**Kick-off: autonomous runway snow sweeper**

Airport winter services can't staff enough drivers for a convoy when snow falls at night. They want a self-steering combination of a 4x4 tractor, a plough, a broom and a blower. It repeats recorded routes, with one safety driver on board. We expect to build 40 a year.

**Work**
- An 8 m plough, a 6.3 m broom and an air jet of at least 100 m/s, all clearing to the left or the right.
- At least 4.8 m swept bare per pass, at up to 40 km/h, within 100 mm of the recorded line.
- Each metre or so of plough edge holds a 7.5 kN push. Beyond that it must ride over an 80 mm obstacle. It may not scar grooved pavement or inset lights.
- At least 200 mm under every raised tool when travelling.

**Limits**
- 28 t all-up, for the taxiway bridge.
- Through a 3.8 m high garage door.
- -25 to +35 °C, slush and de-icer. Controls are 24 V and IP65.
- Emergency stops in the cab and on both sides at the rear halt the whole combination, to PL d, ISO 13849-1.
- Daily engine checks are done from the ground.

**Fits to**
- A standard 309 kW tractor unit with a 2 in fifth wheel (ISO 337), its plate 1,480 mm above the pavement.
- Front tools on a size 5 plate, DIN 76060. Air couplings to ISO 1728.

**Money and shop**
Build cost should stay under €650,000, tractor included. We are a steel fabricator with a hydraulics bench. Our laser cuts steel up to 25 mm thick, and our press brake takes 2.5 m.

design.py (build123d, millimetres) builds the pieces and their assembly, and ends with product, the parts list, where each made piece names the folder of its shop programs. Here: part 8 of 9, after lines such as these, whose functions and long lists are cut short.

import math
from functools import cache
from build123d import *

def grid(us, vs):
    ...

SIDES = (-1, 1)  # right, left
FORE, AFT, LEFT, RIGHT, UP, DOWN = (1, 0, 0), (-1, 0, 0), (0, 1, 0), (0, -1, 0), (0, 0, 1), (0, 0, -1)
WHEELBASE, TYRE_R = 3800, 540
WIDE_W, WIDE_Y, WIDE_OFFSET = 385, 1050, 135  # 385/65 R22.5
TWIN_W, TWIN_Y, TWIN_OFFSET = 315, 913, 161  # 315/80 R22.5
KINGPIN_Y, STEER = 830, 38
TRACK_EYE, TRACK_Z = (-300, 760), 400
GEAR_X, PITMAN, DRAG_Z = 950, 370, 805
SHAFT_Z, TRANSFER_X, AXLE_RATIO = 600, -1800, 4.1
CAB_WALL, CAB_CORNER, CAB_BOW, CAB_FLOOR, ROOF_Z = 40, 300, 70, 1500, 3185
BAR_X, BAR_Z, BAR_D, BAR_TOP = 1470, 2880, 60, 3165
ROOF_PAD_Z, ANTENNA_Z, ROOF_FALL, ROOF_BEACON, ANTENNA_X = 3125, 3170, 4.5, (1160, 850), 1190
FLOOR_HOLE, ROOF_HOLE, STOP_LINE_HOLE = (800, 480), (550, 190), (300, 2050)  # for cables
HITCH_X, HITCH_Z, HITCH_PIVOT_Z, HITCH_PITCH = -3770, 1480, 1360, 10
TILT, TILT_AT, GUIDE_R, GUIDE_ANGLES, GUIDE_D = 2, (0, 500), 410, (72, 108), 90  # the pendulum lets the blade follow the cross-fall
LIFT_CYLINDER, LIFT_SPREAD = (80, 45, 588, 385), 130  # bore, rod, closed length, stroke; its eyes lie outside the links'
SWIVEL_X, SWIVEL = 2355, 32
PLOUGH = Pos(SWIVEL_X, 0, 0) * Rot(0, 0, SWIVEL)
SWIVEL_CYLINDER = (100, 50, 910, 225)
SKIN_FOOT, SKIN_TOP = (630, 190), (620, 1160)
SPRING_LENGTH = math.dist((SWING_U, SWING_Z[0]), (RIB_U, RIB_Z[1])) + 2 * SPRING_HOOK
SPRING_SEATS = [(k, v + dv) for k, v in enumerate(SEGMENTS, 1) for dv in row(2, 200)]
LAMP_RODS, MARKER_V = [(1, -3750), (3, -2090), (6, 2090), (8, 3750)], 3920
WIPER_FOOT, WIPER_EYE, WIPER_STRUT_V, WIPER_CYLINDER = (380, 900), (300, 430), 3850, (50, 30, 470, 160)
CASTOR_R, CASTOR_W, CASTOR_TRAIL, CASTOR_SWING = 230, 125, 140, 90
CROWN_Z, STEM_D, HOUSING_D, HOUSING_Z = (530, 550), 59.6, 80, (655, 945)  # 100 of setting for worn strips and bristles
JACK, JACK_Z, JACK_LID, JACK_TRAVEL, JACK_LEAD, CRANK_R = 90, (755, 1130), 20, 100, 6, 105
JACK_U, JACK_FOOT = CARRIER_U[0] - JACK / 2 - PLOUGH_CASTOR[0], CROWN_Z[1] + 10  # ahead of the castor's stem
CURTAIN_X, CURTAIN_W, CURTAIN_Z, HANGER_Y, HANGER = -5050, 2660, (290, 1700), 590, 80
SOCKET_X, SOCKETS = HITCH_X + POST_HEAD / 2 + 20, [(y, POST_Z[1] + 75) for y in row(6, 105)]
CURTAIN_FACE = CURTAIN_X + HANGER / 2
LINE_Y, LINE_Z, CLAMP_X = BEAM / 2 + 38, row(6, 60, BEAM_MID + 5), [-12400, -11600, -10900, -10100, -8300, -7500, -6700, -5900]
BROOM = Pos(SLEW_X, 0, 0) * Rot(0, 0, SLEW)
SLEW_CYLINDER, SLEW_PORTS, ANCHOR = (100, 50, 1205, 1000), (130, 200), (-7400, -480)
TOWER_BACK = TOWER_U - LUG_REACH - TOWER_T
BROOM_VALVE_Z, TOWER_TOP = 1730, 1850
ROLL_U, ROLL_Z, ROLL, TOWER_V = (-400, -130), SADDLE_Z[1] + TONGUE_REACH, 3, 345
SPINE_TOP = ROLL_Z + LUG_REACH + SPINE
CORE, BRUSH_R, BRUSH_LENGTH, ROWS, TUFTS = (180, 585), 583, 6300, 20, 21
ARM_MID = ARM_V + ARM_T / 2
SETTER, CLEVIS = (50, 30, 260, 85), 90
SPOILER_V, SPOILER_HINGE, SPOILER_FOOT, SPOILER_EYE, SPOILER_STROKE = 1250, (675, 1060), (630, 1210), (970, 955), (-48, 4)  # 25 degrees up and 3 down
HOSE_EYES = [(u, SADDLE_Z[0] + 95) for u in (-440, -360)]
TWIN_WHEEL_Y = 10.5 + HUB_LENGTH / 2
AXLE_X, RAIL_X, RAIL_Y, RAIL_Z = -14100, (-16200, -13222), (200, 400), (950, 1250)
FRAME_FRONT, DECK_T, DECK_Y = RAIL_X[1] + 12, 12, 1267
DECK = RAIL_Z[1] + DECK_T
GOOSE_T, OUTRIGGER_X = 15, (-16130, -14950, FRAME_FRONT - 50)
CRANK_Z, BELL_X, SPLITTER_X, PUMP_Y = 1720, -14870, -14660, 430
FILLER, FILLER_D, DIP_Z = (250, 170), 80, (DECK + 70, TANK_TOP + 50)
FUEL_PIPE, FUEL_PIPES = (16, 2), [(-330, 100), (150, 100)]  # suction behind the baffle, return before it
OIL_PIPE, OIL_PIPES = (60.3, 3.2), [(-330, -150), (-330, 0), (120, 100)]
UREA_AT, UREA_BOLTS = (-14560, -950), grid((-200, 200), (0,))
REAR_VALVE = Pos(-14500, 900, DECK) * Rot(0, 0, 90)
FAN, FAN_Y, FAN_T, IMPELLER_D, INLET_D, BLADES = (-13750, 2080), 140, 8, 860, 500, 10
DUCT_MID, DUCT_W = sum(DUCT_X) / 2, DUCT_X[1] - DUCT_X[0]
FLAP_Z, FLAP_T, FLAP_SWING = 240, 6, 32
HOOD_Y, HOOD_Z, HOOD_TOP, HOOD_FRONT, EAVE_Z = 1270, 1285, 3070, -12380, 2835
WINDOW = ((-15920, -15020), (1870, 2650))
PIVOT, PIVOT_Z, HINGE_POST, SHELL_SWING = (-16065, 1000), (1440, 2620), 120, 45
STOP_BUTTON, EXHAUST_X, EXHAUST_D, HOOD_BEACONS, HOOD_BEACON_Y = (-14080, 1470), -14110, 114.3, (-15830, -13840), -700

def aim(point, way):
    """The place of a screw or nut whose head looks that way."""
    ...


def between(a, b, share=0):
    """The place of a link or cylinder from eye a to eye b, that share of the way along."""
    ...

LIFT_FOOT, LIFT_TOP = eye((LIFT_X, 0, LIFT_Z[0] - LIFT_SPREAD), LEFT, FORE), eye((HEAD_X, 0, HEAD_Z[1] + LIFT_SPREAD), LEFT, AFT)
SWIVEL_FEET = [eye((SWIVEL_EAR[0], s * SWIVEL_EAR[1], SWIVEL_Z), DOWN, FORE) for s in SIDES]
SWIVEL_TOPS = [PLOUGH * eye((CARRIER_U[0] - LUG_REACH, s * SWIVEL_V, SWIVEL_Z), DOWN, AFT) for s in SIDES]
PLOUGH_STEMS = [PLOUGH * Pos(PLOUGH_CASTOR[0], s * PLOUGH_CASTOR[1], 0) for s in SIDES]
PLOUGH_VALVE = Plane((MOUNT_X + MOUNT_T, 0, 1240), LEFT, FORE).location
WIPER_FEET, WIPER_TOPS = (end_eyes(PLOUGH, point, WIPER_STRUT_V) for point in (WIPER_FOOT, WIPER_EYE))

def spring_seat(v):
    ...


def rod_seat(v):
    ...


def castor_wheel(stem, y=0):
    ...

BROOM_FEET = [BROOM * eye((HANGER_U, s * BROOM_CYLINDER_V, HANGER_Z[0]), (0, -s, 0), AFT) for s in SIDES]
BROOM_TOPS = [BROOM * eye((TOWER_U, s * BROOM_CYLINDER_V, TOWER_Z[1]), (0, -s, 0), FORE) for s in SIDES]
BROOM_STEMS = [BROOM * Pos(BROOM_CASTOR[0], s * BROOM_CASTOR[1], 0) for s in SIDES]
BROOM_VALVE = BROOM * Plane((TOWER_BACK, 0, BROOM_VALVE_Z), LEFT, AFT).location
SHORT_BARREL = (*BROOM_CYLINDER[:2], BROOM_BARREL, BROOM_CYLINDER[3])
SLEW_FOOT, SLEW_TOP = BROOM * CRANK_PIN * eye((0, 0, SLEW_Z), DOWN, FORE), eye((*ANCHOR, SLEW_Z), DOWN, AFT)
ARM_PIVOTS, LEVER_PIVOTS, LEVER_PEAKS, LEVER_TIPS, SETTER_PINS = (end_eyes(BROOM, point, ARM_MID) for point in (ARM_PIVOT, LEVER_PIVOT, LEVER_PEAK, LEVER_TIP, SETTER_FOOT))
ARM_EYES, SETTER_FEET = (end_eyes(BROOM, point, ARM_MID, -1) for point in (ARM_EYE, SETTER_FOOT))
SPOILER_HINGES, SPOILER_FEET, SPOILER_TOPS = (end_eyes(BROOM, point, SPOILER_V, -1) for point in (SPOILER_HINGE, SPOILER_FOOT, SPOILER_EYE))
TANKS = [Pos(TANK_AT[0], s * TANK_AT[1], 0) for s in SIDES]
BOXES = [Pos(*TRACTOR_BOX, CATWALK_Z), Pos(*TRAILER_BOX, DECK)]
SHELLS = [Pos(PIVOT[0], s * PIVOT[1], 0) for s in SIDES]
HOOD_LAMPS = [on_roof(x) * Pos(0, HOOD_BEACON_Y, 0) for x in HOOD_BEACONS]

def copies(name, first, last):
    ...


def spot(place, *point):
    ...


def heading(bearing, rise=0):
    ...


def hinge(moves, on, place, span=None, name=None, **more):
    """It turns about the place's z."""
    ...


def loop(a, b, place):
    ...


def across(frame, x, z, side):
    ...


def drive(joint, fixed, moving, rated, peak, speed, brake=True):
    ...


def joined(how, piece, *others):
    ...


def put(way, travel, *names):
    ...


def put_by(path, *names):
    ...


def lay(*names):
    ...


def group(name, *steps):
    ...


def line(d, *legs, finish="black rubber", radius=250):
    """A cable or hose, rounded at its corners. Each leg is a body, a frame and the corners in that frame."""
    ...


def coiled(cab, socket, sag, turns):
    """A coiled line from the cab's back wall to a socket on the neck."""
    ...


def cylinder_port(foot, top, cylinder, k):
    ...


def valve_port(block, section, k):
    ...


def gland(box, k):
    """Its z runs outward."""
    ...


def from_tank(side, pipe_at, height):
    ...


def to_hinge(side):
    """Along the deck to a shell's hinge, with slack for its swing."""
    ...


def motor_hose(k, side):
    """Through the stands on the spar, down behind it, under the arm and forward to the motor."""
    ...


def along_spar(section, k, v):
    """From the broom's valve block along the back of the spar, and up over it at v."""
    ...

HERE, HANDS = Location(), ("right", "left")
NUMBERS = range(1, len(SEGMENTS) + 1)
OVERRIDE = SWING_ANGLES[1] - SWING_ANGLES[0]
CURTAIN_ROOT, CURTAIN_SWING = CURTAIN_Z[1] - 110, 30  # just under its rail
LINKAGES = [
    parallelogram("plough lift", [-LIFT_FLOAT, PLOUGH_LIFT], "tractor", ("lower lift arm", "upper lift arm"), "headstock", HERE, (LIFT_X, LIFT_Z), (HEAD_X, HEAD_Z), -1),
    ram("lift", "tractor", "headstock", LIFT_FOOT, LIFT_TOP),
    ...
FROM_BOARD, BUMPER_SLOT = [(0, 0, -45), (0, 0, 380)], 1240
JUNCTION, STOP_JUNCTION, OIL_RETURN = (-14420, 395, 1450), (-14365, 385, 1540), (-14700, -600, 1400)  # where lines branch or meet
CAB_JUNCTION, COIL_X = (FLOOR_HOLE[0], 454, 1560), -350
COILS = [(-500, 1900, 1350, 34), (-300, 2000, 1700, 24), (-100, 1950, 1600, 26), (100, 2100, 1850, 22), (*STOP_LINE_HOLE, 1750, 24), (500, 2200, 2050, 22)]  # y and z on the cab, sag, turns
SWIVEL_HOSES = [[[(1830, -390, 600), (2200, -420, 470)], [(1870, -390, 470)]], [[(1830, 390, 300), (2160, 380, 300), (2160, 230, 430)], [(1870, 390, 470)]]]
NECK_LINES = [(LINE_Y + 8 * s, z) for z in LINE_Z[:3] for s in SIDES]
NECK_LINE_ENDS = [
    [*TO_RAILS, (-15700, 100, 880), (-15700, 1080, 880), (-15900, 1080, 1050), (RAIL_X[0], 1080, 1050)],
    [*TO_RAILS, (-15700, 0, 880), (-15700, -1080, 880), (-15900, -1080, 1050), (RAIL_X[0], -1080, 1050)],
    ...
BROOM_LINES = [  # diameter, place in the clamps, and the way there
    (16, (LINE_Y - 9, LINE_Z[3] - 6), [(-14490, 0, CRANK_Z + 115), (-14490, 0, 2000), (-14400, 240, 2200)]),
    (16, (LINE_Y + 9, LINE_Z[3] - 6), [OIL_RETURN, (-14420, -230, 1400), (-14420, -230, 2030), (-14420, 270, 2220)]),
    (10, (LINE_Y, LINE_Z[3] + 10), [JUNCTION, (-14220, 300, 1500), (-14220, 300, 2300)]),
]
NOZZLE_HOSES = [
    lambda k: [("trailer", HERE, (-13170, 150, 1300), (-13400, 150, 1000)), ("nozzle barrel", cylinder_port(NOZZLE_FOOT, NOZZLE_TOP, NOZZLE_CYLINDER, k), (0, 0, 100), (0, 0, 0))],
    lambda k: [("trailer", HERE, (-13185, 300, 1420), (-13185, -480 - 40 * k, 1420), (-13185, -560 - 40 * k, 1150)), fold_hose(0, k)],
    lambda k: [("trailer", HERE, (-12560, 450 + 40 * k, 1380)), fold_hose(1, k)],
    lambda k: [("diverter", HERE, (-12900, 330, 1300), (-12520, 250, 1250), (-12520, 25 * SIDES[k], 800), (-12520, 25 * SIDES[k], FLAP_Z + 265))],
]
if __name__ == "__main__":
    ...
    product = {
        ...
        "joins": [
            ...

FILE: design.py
            *joined("weld", "Slew seat-1", "Seat gusset-1", "Seat gusset-2"), *joined("weld", "Anchor plate-1", "Front beam-1", "Anchor end-1", "Anchor side-1", "Anchor web-1"),
            *joined("weld", "Anchor plate-2", "Anchor end-1", "Anchor side-1", "Anchor web-1"), *joined("weld", "Anchor end-1", "Anchor side-1", "Lug-33", "Lug-34"),
            *joined("weld", "Turntable-1", "Hanger rib-1", "Hanger rib-2", *copies("Table rib", 1, 4)), *joined("weld", "Crank post-1", "Turntable-1", "Lug-35", "Lug-36"),
            *joined("weld", "Hanger plate-1", "Turntable-1", "Hanger rib-1", "Hanger rib-2", *copies("Table rib", 1, 4), *copies("Lug", 37, 48)),
            *joined("weld", "Lower lift arm-1", "Boss-6", "Boss-8", "Wide torsion tube-1"), *joined("weld", "Lower lift arm-2", "Boss-7", "Boss-9", "Wide torsion tube-1"),
            *joined("weld", "Upper lift arm-1", "Boss-10", "Boss-12", "Wide torsion tube-2"), *joined("weld", "Upper lift arm-2", "Boss-11", "Boss-13", "Wide torsion tube-2"),
            *joined("press", "Boss-6", "Bush-16"), *joined("press", "Boss-7", "Bush-17"), *joined("press", "Boss-8", "Bush-18"), *joined("press", "Boss-9", "Bush-19"),
            *joined("press", "Boss-10", "Bush-20"), *joined("press", "Boss-11", "Bush-21"), *joined("press", "Boss-12", "Bush-22"), *joined("press", "Boss-13", "Bush-23"),
            *joined("weld", "Tower plate-1", "Spine-1", *copies("Lug", 49, 60)), *joined("weld", "Tower plate-1", "Valve guard-1", "Valve guard-2"), *joined("weld", "Spine-1", *copies("Lug", 61, 64)),
            *joined("weld", "Spar-1", "Spar-2", "Saddle-1", "Shroud-2", "Shroud-3", "Shroud end-2", "Hose stand-2", "Hose stand-4", "Broom castor arm-3", "Broom castor arm-4"),
            *joined("weld", "Spar-1", "Hinge rib-3", "Hinge rib-4"),
            *joined("weld", "Spar-2", "Saddle-1", "Shroud-1", "Shroud-2", "Shroud end-1", "Hose stand-1", "Hose stand-3", "Broom castor arm-1", "Broom castor arm-2"),
            *joined("weld", "Spar-2", "Hinge rib-1", "Hinge rib-2"), *joined("weld", "Saddle-1", "Tongue-3", "Tongue-4"), *joined("press", "Tongue-3", "Bush-24"),
            *joined("press", "Tongue-4", "Bush-25"), *joined("weld", "Shroud-1", "Shroud-2", "Shroud end-1"), *joined("weld", "Shroud-1", "Shroud rib-1", "Hinge rib-1", "Hinge rib-2"),
            *joined("weld", "Shroud-3", "Shroud-2", "Shroud end-2"), *joined("weld", "Shroud-3", "Shroud rib-2", "Hinge rib-3", "Hinge rib-4"), *joined("weld", "Inner cheek-1", "Spar-2"),
            *joined("weld", "Inner cheek-1", *copies("Cheek spacer", 1, 3)), *joined("weld", "Inner cheek-2", "Spar-1"), *joined("weld", "Inner cheek-2", *copies("Cheek spacer", 4, 6)),
            *joined("weld", "Outer cheek-1", *copies("Cheek spacer", 1, 3)), *joined("weld", "Outer cheek-2", *copies("Cheek spacer", 4, 6)),
            *joined("weld", "Castor housing-1", "Broom castor arm-1", "Broom castor arm-2", "Castor cap-1", "Castor stop-3"),
            *joined("weld", "Castor housing-2", "Broom castor arm-3", "Broom castor arm-4", "Castor cap-2", "Castor stop-4"), *joined("weld", "Broom arm-1", "Arm rib-1", "Boss-14", "Boss-15"),
            *joined("weld", "Broom arm-2", "Arm rib-2", "Boss-16", "Boss-17"), *joined("weld", "Peak lever-1", *copies("Boss", 18, 20)), *joined("weld", "Peak lever-2", *copies("Boss", 21, 23)),
            *joined("press", "Boss-14", "Bush-26"), *joined("press", "Boss-15", "Bush-27"), *joined("press", "Boss-16", "Bush-28"), *joined("press", "Boss-17", "Bush-29"),
            *joined("press", "Boss-18", "Bush-30"), *joined("press", "Boss-19", "Bush-31"), *joined("press", "Boss-20", "Bush-32"), *joined("press", "Boss-21", "Bush-33"),
            *joined("press", "Boss-22", "Bush-34"), *joined("press", "Boss-23", "Bush-35"), *joined("weld", "Cheek spacer-7", "Hub link-1", "Hub link-2"),
            *joined("weld", "Cheek spacer-8", "Hub link-3", "Hub link-4"), *joined("weld", "Core web-1", "Core half-1", "Core half-2"), *joined("weld", "Core disc-1", "Drive hub-1"),
            *joined("weld", "Core disc-2", "Drive hub-2"), *joined("weld", "Spoiler-1", "Spoiler-2", "Spoiler bracket-1", "Spoiler end-1"),
            *joined("weld", "Spoiler-3", "Spoiler-2", "Spoiler bracket-2", "Spoiler end-2"), *joined("weld", "Spoiler bracket-1", "Boss-24", "Boss-25"),
            *joined("weld", "Spoiler bracket-2", "Boss-26", "Boss-27"), *joined("press", "Boss-24", "Bush-36"), *joined("press", "Boss-25", "Bush-37"), *joined("press", "Boss-26", "Bush-38"),
            *joined("press", "Boss-27", "Bush-39"), *joined("weld", "Castor crown-3", "Castor stem-3", "Twin leg-1"), *joined("weld", "Castor crown-4", "Castor stem-4", "Twin leg-2"),
            *joined("weld", "Twin leg-1", "Twin axle-1"), *joined("weld", "Twin leg-2", "Twin axle-2"), *joined("weld", "Goose plate-1", "Beam tail-1", "Goose flange-1", "Rail cap-1"),
            *joined("weld", "Goose plate-1", "Goose shoulder-1"), *joined("weld", "Goose plate-2", "Beam tail-1", "Goose flange-1", "Rail cap-2"), *joined("weld", "Goose plate-2", "Goose shoulder-2"),
            *joined("weld", "Goose cheek-1", "Goose flange-1", "Goose shoulder-1", "Goose brace-1"), *joined("weld", "Goose cheek-2", "Goose flange-1", "Goose shoulder-2", "Goose brace-2"),
            *joined("weld", "Rail-1", "Goose plate-1", "Rail cap-1", "Crossmember-1", "Crossmember-2", "Outrigger-2", "Outrigger-4", "Front outrigger-2", "Spring stub-2", "Spring stub-4",
            "Tail plate-1", "Right deck-1", "Nozzle gusset-1"), *joined("weld", "Rail-1", "Tail rib-1"), *joined("weld", "Rail-2", "Goose plate-2", "Rail cap-2", "Crossmember-1", "Crossmember-2",
            "Outrigger-1", "Outrigger-3", "Front outrigger-1", "Spring stub-1", "Spring stub-3", "Tail plate-1", "Left deck-1", "Nozzle gusset-2"), *joined("weld", "Rail-2", "Tail rib-2"),
            *joined("weld", "Rail cap-1", "Front outrigger-2"), *joined("weld", "Rail cap-2", "Front outrigger-1"), *joined("weld", "Outrigger-1", "Tail cheek-2"),
            *joined("weld", "Outrigger-1", "Outrigger cap-2"), *joined("weld", "Outrigger-2", "Tail cheek-1"), *joined("weld", "Outrigger-2", "Outrigger cap-1"),
            *joined("weld", "Spring stub-1", "Spring pad-2"), *joined("weld", "Spring stub-2", "Spring pad-1"), *joined("weld", "Spring stub-3", "Spring pad-4"),
            *joined("weld", "Spring stub-4", "Spring pad-3"), *joined("weld", "Tail plate-1", "Tail cheek-1", "Tail cheek-2"),
            *joined("weld", "Tail plate-1", *copies("Tail step", 1, 4), "Tail rib-1", "Tail rib-2"), *joined("weld", "Tail cheek-1", "Tail step-1", "Tail step-2"),
            *joined("weld", "Tail cheek-2", "Tail step-3", "Tail step-4"), *joined("weld", "Chock board-1", "Outrigger-4", "Chock shelf-1", "Chock shelf-2"),
            *joined("weld", "Chock shelf-1", "Chock lip-1"), *joined("weld", "Chock shelf-2", "Chock lip-2"), *joined("rests", "Wheel chock-1", "Chock shelf-1"),
            *joined("rests", "Wheel chock-2", "Chock shelf-2"),
            *joined("weld", "Right deck-1", "Goose plate-1", "Rail cap-1", "Outrigger-2", "Outrigger-4", "Front outrigger-2", "Spring stub-2", "Spring stub-4"),
            *joined("weld", "Left deck-1", "Goose plate-2", "Rail cap-2", "Outrigger-1", "Outrigger-3", "Front outrigger-1", "Spring stub-1", "Spring stub-3"),
            *joined("weld", "Nozzle hanger-1", "Rail-1", "Rail-2", "Nozzle gusset-1", "Nozzle gusset-2", *copies("Lug", 65, 74)),
            *joined("weld", "Fan drive side-1", "Scroll-1", "Elbow-1", "Fan boss-1", "Fan boss-3"),
            *joined("weld", "Fan inlet side-1", "Scroll-1", "Elbow-1", "Inlet ring-1", "Fan boss-2", "Fan boss-4"), *joined("weld", "Inlet ring-1", "Inlet guard-1"),
            *joined("weld", "Impeller disc-1", "Drive hub-3", *copies("Impeller blade", 1, 10)), *joined("weld", "Impeller ring-1", *copies("Impeller blade", 1, 10)),
            *joined("weld", "Tank shell-1", "Tank base-1", "Tank shell-2", "Tank baffle-1"), *joined("weld", "Tank shell-2", "Tank base-1", "Tank baffle-1"),
            *joined("weld", "Tank shell-3", "Tank base-2", "Tank shell-4", "Tank baffle-2"), *joined("weld", "Tank shell-4", "Tank base-2", "Tank baffle-2"),
            *joined("weld", "Fuel lid-1", "Tank shell-1", "Tank shell-2", "Fuel pipe-1", "Fuel pipe-2", "Tank filler-1"),
            *joined("weld", "Oil lid-1", "Tank shell-3", "Tank shell-4", *copies("Oil pipe", 1, 3), "Tank filler-2"), *joined("press", "Short link-5", "Bush-40", "Bush-42"),
            *joined("press", "Short link-6", "Bush-41", "Bush-43"), *joined("press", "Short link-7", "Bush-44", "Bush-46"), *joined("press", "Short link-8", "Bush-45", "Bush-47"),
            *joined("weld", "Torsion tube-3", "Short link-5", "Short link-6"), *joined("weld", "Torsion tube-4", "Short link-7", "Short link-8"),
            *joined("weld", "Diverter back-1", "Diverter floor-1", "Diverter shoulder-1", "Diverter shoulder-2", *copies("Lug", 75, 84), "Throat plate-1"),
            *joined("weld", "Diverter shoulder-1", "Diverter front-1", *copies("Lug", 85, 88), "Lug-93", "Lug-94", "Throat plate-1"),
            *joined("weld", "Diverter shoulder-2", "Diverter front-1", *copies("Lug", 89, 92), "Lug-95", "Lug-96", "Throat plate-1"),
            *joined("weld", "Diverter front-1", "Diverter floor-1", "Diverter rib-1", "Diverter rib-2", "Throat plate-1"), *joined("weld", "Flap bar-1", "Flap hub-1", "Flap-1"),
            *joined("weld", "Flap hub-1", "Flap-1"),
            *joined("weld", "Nozzle wrap-1", "Nozzle side-1", "Nozzle side-2", *copies("Nozzle bar", 1, 3), "Nozzle hinge-1", "Nozzle hinge-2", "Lug-97", "Lug-98"),
            *joined("weld", "Nozzle wrap-2", "Nozzle side-3", "Nozzle side-4", *copies("Nozzle bar", 4, 6), "Nozzle hinge-3", "Nozzle hinge-4", "Lug-99", "Lug-100"),
            *joined("weld", "Nozzle side-1", *copies("Nozzle bar", 1, 3), "Nozzle floor-1"), *joined("weld", "Nozzle side-2", *copies("Nozzle bar", 1, 3), "Nozzle floor-1"),
            *joined("weld", "Nozzle side-3", *copies("Nozzle bar", 4, 6), "Nozzle floor-2"), *joined("weld", "Nozzle side-4", *copies("Nozzle bar", 4, 6), "Nozzle floor-2"),
            *joined("press", "Nozzle hinge-1", "Bush-48"), *joined("press", "Nozzle hinge-2", "Bush-49"), *joined("press", "Nozzle hinge-3", "Bush-50"), *joined("press", "Nozzle hinge-4", "Bush-51"),
            *joined("weld", "Hinge post-1", "Hinge foot-1", "Rear bow-1", "Wall web-1", *copies("Lug", 101, 104)),
            *joined("weld", "Hinge post-2", "Hinge foot-2", "Rear bow-1", "Wall web-2", *copies("Lug", 105, 108)), *joined("weld", "Hood post-1", "Post foot-1", "Front bow-1", "Latch keeper-1"),
            *joined("weld", "Hood post-2", "Post foot-2", "Front bow-1", "Latch keeper-2"), *joined("weld", "Rear bow-1", "Rear keel-1", "Strut bracket-1", "Strut bracket-2"),
            *joined("weld", "Front bow-1", "Front keel-1"), *joined("weld", "Roof seam-1", "Rear keel-1", "Front keel-1"), *joined("weld", "Back wall-1", "Wall web-1", "Wall web-2"),
            *joined("weld", "Hinge stile-1", "Rear shell rail-1", "Rear shell rail-2", "Roof bar-1", "Hinge arm-1", "Hinge arm-2"), *joined("glue", "Hinge stile-1", *copies("Shell pad", 7, 9)),
            *joined("weld", "Hinge stile-2", "Rear shell rail-3", "Rear shell rail-4", "Roof bar-4", "Hinge arm-3", "Hinge arm-4"), *joined("glue", "Hinge stile-2", *copies("Shell pad", 22, 24)),
            *joined("weld", "Middle stile-1", "Rear shell rail-1", "Rear shell rail-2", "Front shell rail-1", "Front shell rail-2", "Roof bar-2"),
            *joined("glue", "Middle stile-1", *copies("Shell pad", 10, 12)),
            *joined("weld", "Middle stile-2", "Rear shell rail-3", "Rear shell rail-4", "Front shell rail-3", "Front shell rail-4", "Roof bar-5"),
            *joined("glue", "Middle stile-2", *copies("Shell pad", 25, 27)), *joined("weld", "Latch stile-1", "Front shell rail-1", "Front shell rail-2", "Roof bar-3", "Latch spacer-1"),
            *joined("glue", "Latch stile-1", *copies("Shell pad", 13, 15)), *joined("weld", "Latch stile-2", "Front shell rail-3", "Front shell rail-4", "Roof bar-6", "Latch spacer-2"),
            *joined("glue", "Latch stile-2", *copies("Shell pad", 28, 30)), *joined("weld", "Rear shell rail-2", "Strut bracket-3"), *joined("weld", "Rear shell rail-4", "Strut bracket-4"),
            *joined("glue", "Roof bar-1", "Shell pad-1", "Shell pad-2"), *joined("glue", "Roof bar-2", "Shell pad-3", "Shell pad-4"), *joined("glue", "Roof bar-3", "Shell pad-5", "Shell pad-6"),
            *joined("glue", "Roof bar-4", "Shell pad-16", "Shell pad-17"), *joined("glue", "Roof bar-5", "Shell pad-18", "Shell pad-19"), *joined("glue", "Roof bar-6", "Shell pad-20", "Shell pad-21"),
            *joined("weld", "Hinge arm-1", "Boss-28"), *joined("weld", "Hinge arm-2", "Boss-29"), *joined("weld", "Hinge arm-3", "Boss-30"), *joined("weld", "Hinge arm-4", "Boss-31"),
            *joined("press", "Boss-28", "Bush-52"), *joined("press", "Boss-29", "Bush-53"), *joined("press", "Boss-30", "Bush-54"), *joined("press", "Boss-31", "Bush-55"),
            *joined("glue", "Right hood side-1", *copies("Shell pad", 7, 15), "Right roof-1", "Hood grille-1"),
            *joined("glue", "Left hood side-1", *copies("Shell pad", 22, 30), "Left roof-1", "Hood grille-2"),
            *joined("glue", "Right roof-1", *copies("Shell pad", 1, 6), "Beacon foot-1", "Beacon foot-2"), *joined("glue", "Left roof-1", *copies("Shell pad", 16, 21)),
            *joined("weld", "Exhaust pipe-1", "Exhaust flange-1"), *joined("weld", "Trailer mudguard-1", "Mudguard rim-1"), *joined("weld", "Trailer mudguard-2", "Mudguard rim-2"),
        ],
        "joints": [
            hinge("pitman arm", "tractor", Pos(GEAR_X, KINGPIN_Y, DRAG_Z), [-STEER, STEER], "steering"),
            hinge("drag link", "pitman arm", Pos(GEAR_X, KINGPIN_Y - PITMAN, DRAG_Z)),
            *(hinge(f"{hand} knuckle", "tractor", Pos(0, s * KINGPIN_Y, TYRE_R)) for hand, s in zip(HANDS, SIDES)),
            hinge("track rod", "left knuckle", Pos(*TRACK_EYE, TRACK_Z)),
            *(hinge(f"front {hand} wheel", f"{hand} knuckle", aim((0, s * WIDE_Y, TYRE_R), LEFT)) for hand, s in zip(HANDS, SIDES)),
            *(hinge(f"rear {hand} wheel", "tractor", aim((-WHEELBASE, s * TWIN_Y, TYRE_R), LEFT)) for hand, s in zip(HANDS, SIDES)),
            hinge("propeller shafts", "tractor", aim((TRANSFER_X - 100, 0, SHAFT_Z), FORE)),
            *(joint for joints, _ in LINKAGES for joint in joints),
            *(hinge(f"{hand} crank", "plough", stem * Pos(JACK_U, 0, JACK_Z[1])) for hand, stem in zip(HANDS, PLOUGH_STEMS)),
            *({"name": f"{hand} jack", "type": "slide", "on": "plough", "moves": f"{hand} jack", "at": spot(stem, JACK_U, 0, JACK_Z[0]), "axis": UP, "range": [0, JACK_TRAVEL], "holds_by": [f"Jack crank-{k}", f"Jack leg-{k}"]} for k, (hand, stem) in enumerate(zip(HANDS, PLOUGH_STEMS), 1)),
            *(hinge(f"{hand} {tool} castor", f"{hand} jack" if tool == "plough" else tool, stem * Pos(0, 0, HOUSING_Z[0]), [SWIVEL - CASTOR_SWING, SWIVEL + CASTOR_SWING], holds_by="load") for tool, stems in (("plough", PLOUGH_STEMS), ("broom", BROOM_STEMS)) for hand, stem in zip(HANDS, stems)),
            *(hinge(f"{hand} plough wheel", f"{hand} plough castor", castor_wheel(stem) * Rot(-90, 0, 0)) for hand, stem in zip(HANDS, PLOUGH_STEMS)),
            *(hinge(f"broom wheel {2 * k + j + 1}", f"{HANDS[k]} broom castor", castor_wheel(stem, s * TWIN_WHEEL_Y) * Rot(-90, 0, 0)) for k, stem in enumerate(BROOM_STEMS) for j, s in enumerate(SIDES)),
            *(hinge(f"trailer {hand} wheel", "trailer", aim((AXLE_X, s * WIDE_Y, TYRE_R), LEFT)) for hand, s in zip(HANDS, SIDES)),
            hinge("impeller", "trailer", across(HERE, *FAN, -1), name="fan"),
            hinge("flap", "diverter", aim((DUCT_MID, 0, FLAP_Z), FORE), [0, 2 * FLAP_SWING], "air diverter"),
        ],
        "loops": [
            loop("drag link", "left knuckle", Pos(0, KINGPIN_Y - PITMAN, DRAG_Z)),
            loop("track rod", "right knuckle", Pos(TRACK_EYE[0], -TRACK_EYE[1], TRACK_Z)),
            *(pin for _, loops in LINKAGES for pin in loops),
        ],
        "couples": [
            {"follows": "propeller shafts", "drive": "rear right wheel", "ratio": AXLE_RATIO, "between": ["Rear shaft-1", "Rear hub-1"], "unit": True},
            *({"follows": f"{hand} crank", "drive": f"{hand} jack", "ratio": 360 / JACK_LEAD, "between": [f"Jack crank-{k}", f"Jack leg-{k}"], "unit": True} for k, hand in enumerate(HANDS, 1)),  # the crank sets the leg; the setting is given as the leg's travel
        ],
        "stops": [
            *({"joint": f"override {k}", "at": 0, "between": [f"Swing link-{k}", f"Swing rest-{k}"]} for k in NUMBERS),
            *({"joint": f"override {k}", "at": OVERRIDE, "between": [f"Rib-{2 * k}", f"Swing bracket-{2 * k}"]} for k in NUMBERS),
            *({"joint": f"{hand} shell", "at": at, "between": pair} for k, hand in enumerate(HANDS, 1) for at, pair in ((0, [f"{hand.title()} hood side-1", f"Latch keeper-{k}"]), (SHELL_SWING, [f"Strut rod-{k}", f"Strut barrel-{k}"]))),
            *({"joint": "hitch pitch", "at": s * HITCH_PITCH, "between": ["Fifth wheel-1", "Hitch pedestal-1"]} for s in SIDES),
            *({"joint": "broom roll", "at": s * ROLL, "between": ["Saddle-1", "Tower plate-1"]} for s in SIDES),
            *({"joint": f"{hand} {tool} castor", "at": SWIVEL + s * CASTOR_SWING, "between": [f"Castor crown-{k}", f"Castor stop-{k}"]} for k, (tool, hand) in enumerate(grid(("plough", "broom"), HANDS), 1) for s in SIDES),
            *({"joint": "plough tilt", "at": s * TILT, "between": ["Pin-7", "Head plate-1"]} for s in SIDES),
            *({"joint": f"{hand} jack", "at": rise, "between": [f"Jack leg-{k}", f"Jack {part}-{k}"]} for k, hand in enumerate(HANDS, 1) for rise, part in ((0, "crank"), (JACK_TRAVEL, "column"))),
        ],
        "limbs": [{"name": "curtain", "of": "Snow curtain-1", "box": [[CURTAIN_FACE - 1, -CURTAIN_W / 2 - 1, CURTAIN_Z[0] - 1], [CURTAIN_FACE + 11, CURTAIN_W / 2 + 1, CURTAIN_ROOT]], "at": [CURTAIN_FACE, 0, CURTAIN_ROOT], "axis": LEFT, "range": [0, CURTAIN_SWING]}],
        "springs": [{"copy": f"Segment spring-{n}", "from": ["plough", spot(spring_seat(v))], "to": [f"segment {k}", spot(spring_seat(v), 0, 0, SPRING_LENGTH)]} for n, (k, v) in enumerate(SPRING_SEATS, 1)],
        "rolls": {
            "along": FORE,
            "wheels": [
                ["front right wheel", "Front tyre-1"], ["front left wheel", "Front tyre-2"], ["rear right wheel", "Rear tyre-1", "Rear tyre-2"], ["rear left wheel", "Rear tyre-3", "Rear tyre-4"],
                ["trailer right wheel", "Trailer tyre-1"], ["trailer left wheel", "Trailer tyre-2"], ["right plough wheel", "Castor tyre-1"], ["left plough wheel", "Castor tyre-2"],
                *([f"broom wheel {k}", f"Castor tyre-{k + 2}"] for k in range(1, 5)),
            ],
            "driven_by": "rear right wheel",
        },
        # Cylinders are rated at 200 bar and relieved at 250, on a hinge at their shortest lever. At work both tools float on their castors.
        # The broom's motors are rated at 230 bar and the fan's at 300, and relieved at 420; the controller shares the engine's 315 kW between them.
        # The swivel, the broom's lift, the brush setting, the spoiler and the broom each have two cylinders or motors, and the first is named for both
        "drives": [
            drive("rear right wheel", "Truck gearbox-1", "Rear shaft-1", 8600, 40000, 1770),
            drive("steering", "Steering gear-1", "Pitman arm-1", 7000, 8000, 15, False),
            drive("plough lift", "Lift barrel-1", "Lift rod-1", 27000, 33500, 12),
            drive("plough swivel", "Swivel barrel-1", "Swivel rod-1", 38000, 47000, 8),
            drive("right strip", "Strip barrel-1", "Strip rod-1", 3300, 4200, 20),
            drive("left strip", "Strip barrel-2", "Strip rod-2", 3300, 4200, 20),
            drive("broom slew", "Slew barrel-1", "Slew rod-1", 20000, 25000, 8),
            drive("broom lift", "Broom barrel-1", "Broom rod-1", 55000, 69000, 5),
            drive("brush setting", "Setting barrel-1", "Setting rod-1", 50000, 62000, 14),  # two 50/30 cylinders pull together
            drive("spoiler lift", "Setting barrel-3", "Setting rod-3", 50000, 62000, 20),  # likewise
            drive("broom spin", "Broom motor-1", "Broom shaft-1", 2000, 3800, 4500),
            drive("nozzle lift", "Nozzle barrel-1", "Nozzle rod-1", 62000, 78000, 40),
            drive("right fold", "Fold barrel-1", "Fold rod-1", 25000, 31000, 70),
            drive("left fold", "Fold barrel-2", "Fold rod-2", 25000, 31000, 70),
            drive("air diverter", "Flap actuator-1", "Actuator shaft-1", 300, 375, 35),
            drive("fan", "Fan motor-1", "Fan shaft-1", 400, 570, 19200, False),
        ],
        "tools": [
            {"on": "Inner skin-2", "at": spot(PLOUGH, SKIN_FOOT[0], 0, SKIN_FOOT[1]), "payload_kg": 400},  # snow packed on the blade
            {"on": "Core half-1", "at": spot(BROOM, CORE[0], 0, CORE[1]), "payload_kg": 200},  # ice on brush and shroud
        ],

        # Tractor rail: two batteries and the alternator, 24 V 150 A, through a 15 A fuse to the tractor's controller.
        #   Its valve drivers (0.7 A each) work the plough's valve block; its CAN line reaches the truck's gateway in the dashboard
        #   (engine, gears, brakes, wheel speeds), the steering servo, the antenna and, by a coiled line, the trailer's controller.
        #   The gateway feeds the lamp bar (6 A) and the plough's lamps (4 A).
        # Trailer rail: two batteries and the alternator, 24 V 120 A, through a 15 A fuse to the trailer's controller.
        #   Its drivers work the rear valve block (nozzle lift, folds, flap), both main pumps (broom, fan) and the beacons.
        #   The broom's valve block (slew, lift, brush setting, spoiler) has its own drivers, on its switched supply and its CAN line.
        #   Encoders and speed sensors are CAN nodes on the valves' cables.
        # Stop circuit, ISO 13849-1 category 3: two loops, 24 V 40 mA, each fused and screened by itself, leave the tractor's controller (J2),
        #   pass the cab's button, the coiled stop line and both hood buttons in series, and end on J2 of both controllers.
        #   Each loop holds one force-guided relay on either controller. The two relays, in series, take the supply from both banks of valves
        #   and pumps (6 A each), which closes the load-holding valves. Their enable contacts (J6) go by wire, not by CAN, to the gateway's two
        #   stop inputs, which cut the truck's drive torque and apply its brakes, and on the trailer to the rear engine's run input.
        #   The cab's reset key reaches both controllers through the relays' break contacts; a second break contact of each is read back.
        # Oil: truck pump, 200 bar, 60 l/min to the plough and back; service pump, 200 bar, 120 l/min; main pumps, 420 bar, 490 l/min each.
        #   Returns and case drains meet, and go through the cooler to the tank.
        "cables": [
            line(12, ("tractor", gland(BOXES[0], 0), *FROM_BOARD), ("tractor", HERE, (-1175, 380, 1300), (-1175, -700, 1300), (-1175, -700, 1160)), radius=80),
            line(12, ("tractor", gland(BOXES[0], 1), *FROM_BOARD), ("tractor", HERE, (-1120, 380, 1400), (-600, 380, 1400), (-450, 480, 1400), (FLOOR_HOLE[0], 470, 1400), (FLOOR_HOLE[0], 470, 1650), (916, 470, 1650)), radius=80),
            line(10, ("tractor", HERE, (916, 495, 1650), (FLOOR_HOLE[0], 495, 1650), (FLOOR_HOLE[0], 495, 1400), (GEAR_X, KINGPIN_Y, 1400), (GEAR_X, KINGPIN_Y, 1260)), radius=60),
            line(8, ("tractor", HERE, (1120, 1040, 2057), (1100, 1040, 2900), (ROOF_HOLE[0], 182, 2900), (ROOF_HOLE[0], 182, 3200), (380, 182, 3200), (380, 0, 3195), (ANTENNA_X - 95, 0, 3195)), radius=40),
            line(8, ("tractor", HERE, (1120, 1060, 2057), (1100, 1060, 2900), (ROOF_HOLE[0], 198, 2900), (ROOF_HOLE[0], 198, 3200), (370, 220, 3200), (370, 650, 3190), (560, 980, BAR_TOP + 10), (700, 980, BAR_TOP), (800, 980, BAR_TOP)), radius=40),
            line(12, ("tractor", gland(BOXES[0], 3), *FROM_BOARD), ("tractor", HERE, (-1065, 380, 1250), (-800, 520, BUMPER_SLOT), (1610, 520, BUMPER_SLOT), (1610, 110, BUMPER_SLOT)), radius=80),
            *(line(22, ("tractor", HERE, (x, 220, BUMPER_SLOT), (x, y, BUMPER_SLOT + 40), (0, y, BUMPER_SLOT), (1540 + y / 10, y, BUMPER_SLOT), (1540 + y / 10, 300, z), (1540 + y / 10, 110, z)), radius=90) for x, y, z in ((-600, 560, 1265), (-680, 600, 1215))),
            *(line(16, ("tractor", valve_port(PLOUGH_VALVE, 2, k), (0, 0, 0), (0, 0, 110 + 50 * k)), ("tractor", HERE, (1720, 170 + 25 * k, 1100 - 200 * k)), ("lift barrel", cylinder_port(LIFT_FOOT, LIFT_TOP, LIFT_CYLINDER, k), (0, 0, 110), (0, 0, 0)), radius=70) for k in (0, 1)),
            *(line(16, ("tractor", valve_port(PLOUGH_VALVE, 3 * j, k), (0, 0, 0), (0, 0, 170 + 40 * k)), ("tractor", HERE, (1830 + 40 * k, s * 390, 1200), *SWIVEL_HOSES[j][k]), (f"{HANDS[j]} swivel barrel", cylinder_port(SWIVEL_FEET[j], SWIVEL_TOPS[j], SWIVEL_CYLINDER, k), (0, 0, 120), (0, 0, 0)), radius=90) for j, s in enumerate(SIDES) for k in (0, 1)),
            *(line(12, ("tractor", valve_port(PLOUGH_VALVE, 1, k), (0, 0, 0), (0, 0, 130)), ("tractor", HERE, (2100, s * 120, 1400 + 30 * k)), ("plough", PLOUGH, (75 + 30 * k, s * 200, 873), (75 + 30 * k, s * (WIPER_STRUT_V + 110), 873)), (f"{HANDS[j]} strip barrel", cylinder_port(WIPER_FEET[j], WIPER_TOPS[j], WIPER_CYLINDER, k), (0, 0, 70), (0, 0, 0)), radius=50) for j, s in enumerate(SIDES) for k in (0, 1)),
            *(line(8, ("tractor", HERE, (1625, math.copysign(110, v), 1270 - abs(v) / 100), (1625, math.copysign(250, v), 1330), (2100, math.copysign(200, v), 1500)), ("plough", PLOUGH, (90, math.copysign(150, v), 875), (90, math.copysign(400, v), 870), (90, v + 150 * (k in (3, 6)) * math.copysign(-1, v), 870)), (f"segment {k}", rod_seat(v), (-45, 0, 0), (-22, 0, 150), (-22, 0, 807)), radius=120) for k, v in LAMP_RODS),
            *(coiled((COIL_X, y, z), (SOCKET_X + 150, *socket), sag, turns) for socket, (y, z, sag, turns) in zip(SOCKETS, COILS)),
            # Tractor's stop cable: from its controller to the dashboard (button, reset key, gateway), with a branch to the coiled stop line
            line(12, ("tractor", gland(BOXES[0], 2), *FROM_BOARD[:1], (0, 0, 350)), ("tractor", HERE, (-1098, 410, 1380), (-600, 410, 1380), (-450, 480, 1380), (*CAB_JUNCTION[:2], 1380), CAB_JUNCTION), radius=80),
            line(12, ("tractor", HERE, CAB_JUNCTION, (*CAB_JUNCTION[:2], 1650), (916, CAB_JUNCTION[1], 1650)), radius=80),
            line(12, ("tractor", HERE, CAB_JUNCTION, (600, STOP_LINE_HOLE[0], CAB_FLOOR + 37), (-230, STOP_LINE_HOLE[0], CAB_FLOOR + 37), (-230, *STOP_LINE_HOLE), (COIL_X, *STOP_LINE_HOLE)), radius=50),
            # Neck to rear: air to both receivers, lamps, brake, data and stop line
            *(line(10, ("trailer", HERE, (SOCKET_X - 12, *socket), (-4000, *socket), (-4400, 330, 2700), (-5500, y, z), (-13300, y, z), *end), radius=120) for socket, (y, z), end in zip(SOCKETS, NECK_LINES, NECK_LINE_ENDS)),
            *(line(6, ("trailer", HERE, (-16000, s * 1080, 1050), (OUTRIGGER_X[0], s * (DECK_Y + 22), 1090), (OUTRIGGER_X[0], s * (DECK_Y + 22), RAIL_Z[1] - 98)), radius=30) for s in SIDES),
            # Broom: the closed loop to the right motor, with a branch to the left one
            *(line(46, ("trailer", HERE, (-14325, PUMP_Y + 25 * s, CRANK_Z + 132), (-14325, PUMP_Y + 25 * s, LINE_Z[4 + k] - 160), (-13900, LINE_Y, LINE_Z[4 + k]), (-9950, LINE_Y, LINE_Z[4 + k]), (-9750, 420 + 50 * k, 2300)), ("broom", BROOM, (-1000 - 50 * k, 150, 1650), (-800 - 50 * k, -450, 1400), (HOSE_EYES[1 - k][0], -900, HOSE_EYES[0][1]), *motor_hose(k, -1))) for k, s in enumerate(SIDES)),
            *(line(38, ("broom", BROOM, (-900 - 50 * k, -150, 1525), (-900 - 50 * k, 250, 1420), (HOSE_EYES[1 - k][0], 900, HOSE_EYES[0][1]), *motor_hose(k, 1))) for k in (0, 1)),
            # Broom: service lines and signals to the tower's valve block, and on to the cylinders
            *(line(d, ("trailer", HERE, *start, (-13900, y, z), (-10000, y, z), (-9800, 330, 2250), (-9850, 330, 1950), (-10450, 50, 1750 + 30 * k)), ("tower", BROOM, (-950, v, BROOM_VALVE_Z - 20 + 20 * k), (TOWER_BACK - 55, v, BROOM_VALVE_Z - 20 + 20 * k), (TOWER_BACK - 55, math.copysign(110, v), BROOM_VALVE_Z - 20 + 20 * k)), radius=150) for k, ((d, (y, z), start), v) in enumerate(zip(BROOM_LINES, (-165, 165, 165)))),
            *(line(14, ("tower", valve_port(BROOM_VALVE, 0, k), (0, 0, 0), (0, 0, 120 + 20 * k)), ("tower", BROOM, (-780, -560, 1600 + 30 * k), (-250 + 60 * k, -800, 1700 + 30 * k)), ("slew barrel", between(SLEW_FOOT, SLEW_TOP), (x, 200, 0), (x, SLEW_CYLINDER[0] / 2 + 40, 0)), radius=110) for k, x in enumerate(SLEW_PORTS)),
            *(line(12, ("tower", valve_port(BROOM_VALVE, 1, k), (0, 0, 0), (0, 0, 60 + 20 * k)), ("tower", BROOM, (TOWER_BACK - 176 - 20 * k, s * 20, SPINE_TOP + 62 - 24 * k), (-150, s * 20, SPINE_TOP + 62 - 24 * k)), (f"{HANDS[j]} broom barrel", cylinder_port(BROOM_FEET[j], BROOM_TOPS[j], SHORT_BARREL, k), (0, 0, 40), (0, 0, 0)), radius=70) for j, s in enumerate(SIDES) for k in (0, 1)),
            *(line(10, *along_spar(2, k, s * (ARM_MID - 130 - 15 * k)), (f"{HANDS[j]} setting barrel", cylinder_port(SETTER_FEET[j], LEVER_PEAKS[j], SETTER, k), (0, 0, 80), (0, 0, 0)), radius=40) for j, s in enumerate(SIDES) for k in (0, 1)),
            *(line(10, *along_spar(3, k, s * (SPOILER_V - 110 - 15 * k)), ("broom", BROOM, (450, s * (SPOILER_V - 110 - 15 * k), 1260)), (f"{HANDS[j]} spoiler barrel", cylinder_port(SPOILER_FEET[j], SPOILER_TOPS[j], SETTER, k), (0, 0, 70), (0, 0, 0)), radius=40) for j, s in enumerate(SIDES) for k in (0, 1)),
            # Fan loop, suction lines, pressure to the rear valve block and the cooler's fan, and the way back to the tank
            *(line(46, ("trailer", HERE, (-14325, -PUMP_Y + 25 * s, CRANK_Z + 132), (-14325, -PUMP_Y + 25 * s, 2330 + 50 * k), (FAN[0] - 60 + 50 * k, -PUMP_Y + 25 * s, 2330 + 50 * k), (FAN[0] - 60 + 50 * k, -PUMP_Y + 25 * s, FAN[1] + 80)), radius=140) for k, s in enumerate(SIDES)),
            line(63, from_tank(1, OIL_PIPES[0], 2770), ("trailer", HERE, (-14480, PUMP_Y, 2770), (-14480, PUMP_Y, CRANK_Z + 92)), radius=190),
            line(63, from_tank(1, OIL_PIPES[1], 2850), ("trailer", HERE, (-14580, 560, 2850), (-14580, 560, 2150), (-14580, -PUMP_Y, 2150), (-14580, -PUMP_Y, CRANK_Z + 92)), radius=190),
            line(46, ("trailer", HERE, (-14580, 0, 2150), (-14545, 0, 2000), (-14545, 0, CRANK_Z + 115))),
            line(19, ("trailer", HERE, (-14540, 0, CRANK_Z - 115), (-14540, 0, 1450), (-14540, 650, 1450), (-14540, 680, DECK + 55), (-14540, 790, DECK + 55)), radius=60),
            line(19, ("trailer", HERE, OIL_RETURN, (-14590, -400, 1400), (-14590, 660, 1400), (-14490, 690, DECK + 55), (-14490, 790, DECK + 55)), radius=60),
            *(line(25, ("trailer", HERE, (-14600, s * PUMP_Y, CRANK_Z - 92), (-14600, s * PUMP_Y, 1500), OIL_RETURN), radius=80) for s in SIDES),
            line(46, ("trailer", HERE, OIL_RETURN, (-14800, -680, 1600), (-14800, -680, 1950), (-14800, -1100, 1950), (WINDOW[0][1], -1100, 1950)), radius=140),
            line(46, ("trailer", HERE, (WINDOW[0][1], -1100, 2560), (-14800, -1100, 2560), (-14330, -600, 2560), (-14330, 560, 2560), (-13650, 560, 2715)), ("trailer", TANKS[1], (*OIL_PIPES[2], 2715), (*OIL_PIPES[2], DIP_Z[1])), radius=140),
            line(14, ("trailer", HERE, (-14490, 0, CRANK_Z - 115), (-14490, 0, 1500), (-14900, -700, 1500), (-15470, -700, 2260), (-15470, -880, 2260)), radius=100),
            # Engine: fuel and its return, urea, intake air, coolant and charge air
            *(line(16, from_tank(0, at, 2650 + 30 * k), ("trailer", HERE, (-14500, -560, 2650 + 30 * k), (-15250 - 60 * k, -500, 2000), (-15250 - 60 * k, -210, 2000)), radius=100) for k, at in enumerate(FUEL_PIPES)),
            line(8, ("trailer", HERE, (*UREA_AT, DECK + 520), (*UREA_AT, 2300), (-14700, -450, 2500), (-14700, -330, 2500)), radius=80),
            line(100, ("trailer", HERE, (-15270, 980, 2250), (-14950, 980, 2250), (-14950, 320, 2080), (-15300, 320, 2080)), radius=310),
            *(line(d, ("trailer", HERE, (x, -210, a), (x, -450, a), (x, -800, b), (x, -1030, b)), radius=3.1 * d) for d, x in ((50, -15860), (76, -15080)) for a, b in ((2200, 2590), (2020, 1930))),
            # Brakes: supply and control between the two receivers' valves, and on to the chambers
            *(line(10, ("trailer", HERE, (x, -760, 925), (x, -760, 840), (x, 760, 840), (x, 760, 925)), radius=60) for x in (-15600, -15650)),
            *(line(16, ("trailer", HERE, (-15450, s * 760, 925), (-15450, s * 760, 700), (-14800, s * 330, 500), (AXLE_X - 360, s * 330, 500)), radius=150) for s in SIDES),
            # Rear valve block to the nozzles' cylinders and the flap
            *(line(14, ("trailer", valve_port(REAR_VALVE, n, k), (0, 0, 0), (0, 0, 130 + 20 * n)), ("trailer", HERE, (-14450, 520 + 20 * k, 1520 + 20 * n), (-13400, 430 + 20 * k, 1320 + 20 * n), (-13170, 430 + 20 * k, 1300 + 20 * n)), *legs(k), radius=90) for n, legs in enumerate(NOZZLE_HOSES) for k in (0, 1)),
            # Trailer controller: supply, valves and pumps, stop buttons, beacons and engine
            line(12, ("trailer", gland(BOXES[1], 0), *FROM_BOARD[:1], (0, 0, 90)), ("trailer", HERE, (-14700, 430, 1330), (-15000, 650, 1600), (-15285, 630, 1600), (-15285, 630, DECK + 235)), radius=60),
            line(6, ("trailer", HERE, (-15000, 650, 1600), (-15200, 1010, 1600), (-15278, 1010, 1600), (-15278, 1010, DECK + 235)), radius=50),
            line(16, ("trailer", HERE, (-15290, 630, DECK + 235), (-15290, 630, 1640), (-15450, 560, 1640), (-15450, 290, 1640)), radius=60),
            line(16, ("trailer", HERE, (-15285, 770, DECK + 235), (-15285, 770, 1600), (-15285, 870, 1600), (-15285, 870, DECK + 235)), radius=49),
            line(16, ("trailer", HERE, (-15285, 1010, DECK + 235), (-15285, 1010, 1700), (-15285, 290, 1700)), radius=80),
            line(12, ("trailer", gland(BOXES[1], 1), *FROM_BOARD[:1], (0, 0, 100)), ("trailer", HERE, JUNCTION, (-14380, 900, 1450), (-14380, 900, DECK + 50), (-14455, 900, DECK + 50)), radius=40),
            *(line(8, ("trailer", HERE, JUNCTION, (-14420, s * PUMP_Y + 10, 1500), (-14420, s * PUMP_Y, CRANK_Z - 92)), radius=40) for s in SIDES),
            line(8, ("trailer", HERE, JUNCTION, (-14600, 300, 1480), (-14900, 330, 1500), (-15000, 330, 1650), (-15000, 290, 1700)), radius=40),
            *(line(6, ("trailer", HERE, JUNCTION, *to_hinge(-1)), ("right shell", SHELLS[0], (90, -150, 1900), (90, 100, 2800), (120, 260, 2850)), ("right shell", lamp, *way, (-60, 0, -45), (0, 0, -45), (0, 0, 2)), radius=30) for lamp, way in zip(HOOD_LAMPS, ([], [(-700, 0, -85), (-350, 0, -85)]))),
            line(8, ("trailer", gland(BOXES[1], 2), *FROM_BOARD[:1], (0, 0, 140)), ("trailer", HERE, (-14600, 345, 1440), (-14900, 350, 1480), (-15020, 330, 1650), (-15020, 290, 1700)), radius=40),  # the engine's run input
            line(12, ("trailer", gland(BOXES[1], 3), *FROM_BOARD[:1], (0, 0, 110)), ("trailer", HERE, STOP_JUNCTION), radius=40),
            *(line(8, ("trailer", HERE, STOP_JUNCTION, *to_hinge(s)), (f"{hand} shell", shell, (110, s * 150, 1720), (200, s * 256, 1650)), (f"{hand} shell", HERE, (STOP_BUTTON[0] - 300, s * (HOOD_Y - 14), 1680), (STOP_BUTTON[0] - 90, s * (HOOD_Y - 14), 1680), (STOP_BUTTON[0] - 90, s * (HOOD_Y - 18), STOP_BUTTON[1]), (STOP_BUTTON[0] - 9, s * (HOOD_Y - 18), STOP_BUTTON[1])), radius=40) for hand, shell, s in zip(HANDS, SHELLS, SIDES)),
        ],
        "order": [
            group("antenna plate",
                lay("Antenna plate-1"), put(UP, 20, "Roof fairing-1")),
            group("catwalk",
                lay("Catwalk-1"), put(AFT, 30, "Catwalk rib-1"), put(DOWN, 110, *copies("Catwalk rib", 2, 5)), put(FORE, 30, "Catwalk rib-6")),
            group("lamp bar",
                lay("Lamp bar-1"), put(LEFT, 2090, "Bar foot-1", "Bar foot-2"), put(UP, 310, *copies("Lamp tab", 1, 6)), put(UP, 60, "Beacon tab-1", "Beacon tab-2")),
            group("mount",
                lay("Mount plate-1"), put(UP, 20, *copies("Lug", 1, 10))),
            group("lower lift arm",
                lay("Short link-1"), put(UP, 20, "Torsion tube-1"), put(heading(0, 68), 20, "Short link-2"), put(RIGHT, 60, "Bush-1"), put(LEFT, 60, "Bush-2"), put(RIGHT, 60, "Bush-3"),
                put(LEFT, 60, "Bush-4")),
            group("upper lift arm",
                lay("Short link-3"), put(UP, 20, "Torsion tube-2"), put(heading(0, 68), 20, "Short link-4"), put(RIGHT, 60, "Bush-5"), put(LEFT, 60, "Bush-6"), put(RIGHT, 60, "Bush-7"),
                put(LEFT, 60, "Bush-8")),
            group("pendulum",
                lay("Pendulum plate-1"), put(FORE, 20, *copies("Nose plate", 1, 4)), put(FORE, 20, "Ear plate-1", "Ear plate-2")),
            group("head",
                lay("Head plate-1"), put(UP, 20, *copies("Lug", 11, 20)), put(AFT, 50, "Boss-1"), put(FORE, 60, "Bush-9")),
            group("headstock",
                lay("@head"), put(FORE, 20, "@pendulum"), put(AFT, 20, "Guide pad-1", "Guide pad-2"), put(AFT, 20, *copies("Guide washer", 1, 3)), put(AFT, 140, *copies("Pin", 6, 8)),
                put(FORE, 60, *copies("Pin nut", 6, 8))),
            group("plough carrier",
                lay("Carrier centre-1"), put(UP, 630, *copies("Carrier tube", 1, 4)), put(heading(SWIVEL), 20, *copies("Carrier post", 1, 4)), put(UP, 590, "Tongue-1", "Tongue-2"),
                put(UP, 210, "Lug-21"), put(heading(SWIVEL + 180), 20, "Lug-22"), put(UP, 210, "Lug-23"), put(heading(SWIVEL + 180), 20, "Lug-24"),
                put(heading(SWIVEL), 80, *copies("Swing bracket", 1, 16)), put(UP, 600, *copies("Swing rest", 1, 8)), put(heading(32), 20, *copies("Strut plate", 1, 4)),
                put(DOWN, 20, *copies("Lug", 25, 32)), put(heading(-148), 20, "Jack column-1", "Jack crank-1", "Jack leg-1"), put(heading(-148), 20, "Jack column-2", "Jack crank-2", "Jack leg-2"),
                put(heading(-148), 210, *copies("Jack gusset", 1, 4)), put(heading(-58), 20, "Plough castor arm-1"), put(AFT, 80, "Plough castor arm-2"), put(RIGHT, 60, "Plough castor arm-3"),
                put(heading(122), 20, "Plough castor arm-4"), put(heading(-148), 110, "Stem housing-1", "Stem housing-2"), put(RIGHT, 100, "Stem cap-1", "Stem cap-2"),
                put(DOWN, 190, "Castor stop-1", "Castor stop-2"), put(UP, 530, "Bush-10", "Bush-11")),
            group("right fork",
                lay("Castor crown-1"), put(UP, 20, "Castor stem-1"), put(FORE, 20, "Fork leg-1", "Fork leg-2")),
            group("right plough castor",
                lay("@right fork"), put(FORE, 20, "Red castor rim-1", "Castor tyre-1"), put(LEFT, 240, "Fork axle-1"), put(RIGHT, 60, "Pin nut-16")),
            group("left fork",
                lay("Castor crown-2"), put(UP, 20, "Castor stem-2"), put(FORE, 20, "Fork leg-3", "Fork leg-4")),
            group("left plough castor",
                lay("@left fork"), put(FORE, 20, "Red castor rim-2", "Castor tyre-2"), put(LEFT, 240, "Fork axle-2"), put(RIGHT, 60, "Pin nut-17")),
            group("blade 1",
                lay("Right end skin-1"), put(heading(SWIVEL + 90), 630, "Rib-1", "Rib-2"), put(heading(SWIVEL + 180), 130, "Edge rib-1"), put(heading(50.29, 67.15), 80, "Outer top rail-1"),
                put(UP, 190, "Rod foot-1", "Rod foot-5"), put(heading(SWIVEL + 180), 130, "Foot gusset-1", "Foot gusset-5")),
            group("segment 1",
                lay("@blade 1"), put(heading(SWIVEL + 90), 920, "Outer strip-1"), put(heading(SWIVEL + 90), 900, "Outer clamp bar-1"), put(heading(SWIVEL, 40), 790, *copies("Screw M10x50", 1, 5)),
                put(heading(-55.39, 6.5), 900, "Outer deflector-1"), put_by([(heading(SWIVEL, -21.8), 42), (FORE, 520)], "Washer bolt-1"),
                put_by([(heading(SWIVEL, -21.8), 42), (LEFT, 660)], "Washer bolt-2", "Washer bolt-3"), put(UP, 270, "Rod stud-1"), put(UP, 260, "Lamp rod-1"), put(UP, 30, "Work lamp-5"),
                put(UP, 270, "Marker rod-1")),
            group("blade 8",
                lay("Left end skin-1"), put(heading(SWIVEL + 90), 630, "Rib-15", "Rib-16"), put(heading(SWIVEL + 90), 40, "Edge rib-2"), put(heading(13.71, 67.15), 80, "Outer top rail-4"),
                put(UP, 190, "Rod foot-4", "Rod foot-6"), put(heading(SWIVEL + 180), 130, "Foot gusset-4", "Foot gusset-6")),
            group("segment 8",
                lay("@blade 8"), put(heading(SWIVEL + 90), 920, "Outer strip-4"), put(heading(SWIVEL + 90), 900, "Outer clamp bar-4"), put(heading(SWIVEL, 40), 790, *copies("Screw M10x50", 36, 40)),
                put(heading(119.39, 6.5), 900, "Outer deflector-4"), put_by([(heading(SWIVEL, -21.8), 42), (LEFT, 1000)], *copies("Washer bolt", 22, 24)), put(UP, 270, "Rod stud-4"),
                put(UP, 260, "Lamp rod-4"), put(UP, 30, "Work lamp-8"), put(UP, 190, "Marker rod-2")),
            group("blade 2",
                lay("Outer skin-1"), put(heading(SWIVEL + 90), 630, "Rib-3", "Rib-4"), put(heading(SWIVEL, 68.2), 20, "Outer top rail-2")),
            group("segment 2",
                lay("@blade 2"), put(heading(SWIVEL + 90), 920, "Outer strip-2"), put(heading(SWIVEL + 90), 900, "Outer clamp bar-2"), put(heading(SWIVEL, 40), 690, *copies("Screw M10x50", 6, 10)),
                put(heading(SWIVEL), 60, "Outer deflector-2"), put_by([(heading(SWIVEL, -21.8), 42), (FORE, 510)], "Washer bolt-4"),
                put_by([(heading(SWIVEL, -21.8), 42), (LEFT, 680)], "Washer bolt-5", "Washer bolt-6"), put(UP, 380, "Joint cover-1"), put(heading(SWIVEL + 180, 85), 20, "Cover strip-1"),
                put(heading(SWIVEL, 5), 40, "Rivet-1", "Rivet-2")),
            group("blade 7",
                lay("Outer skin-2"), put(heading(SWIVEL + 90), 630, "Rib-13", "Rib-14"), put(heading(SWIVEL, 68.2), 20, "Outer top rail-3")),
            group("segment 7",
                lay("@blade 7"), put(heading(SWIVEL + 90), 920, "Outer strip-3"), put(heading(SWIVEL + 90), 900, "Outer clamp bar-3"), put(heading(SWIVEL, 40), 690, *copies("Screw M10x50", 31, 35)),
                put(heading(SWIVEL), 60, "Outer deflector-3"), put_by([(heading(SWIVEL, -21.8), 42), (FORE, 510)], "Washer bolt-19"),
                put_by([(heading(SWIVEL, -21.8), 42), (LEFT, 680)], "Washer bolt-20", "Washer bolt-21"), put(UP, 380, "Joint cover-5"), put(heading(SWIVEL + 180, 85), 20, "Cover strip-5"),
                put(heading(SWIVEL, 5), 40, "Rivet-9", "Rivet-10")),
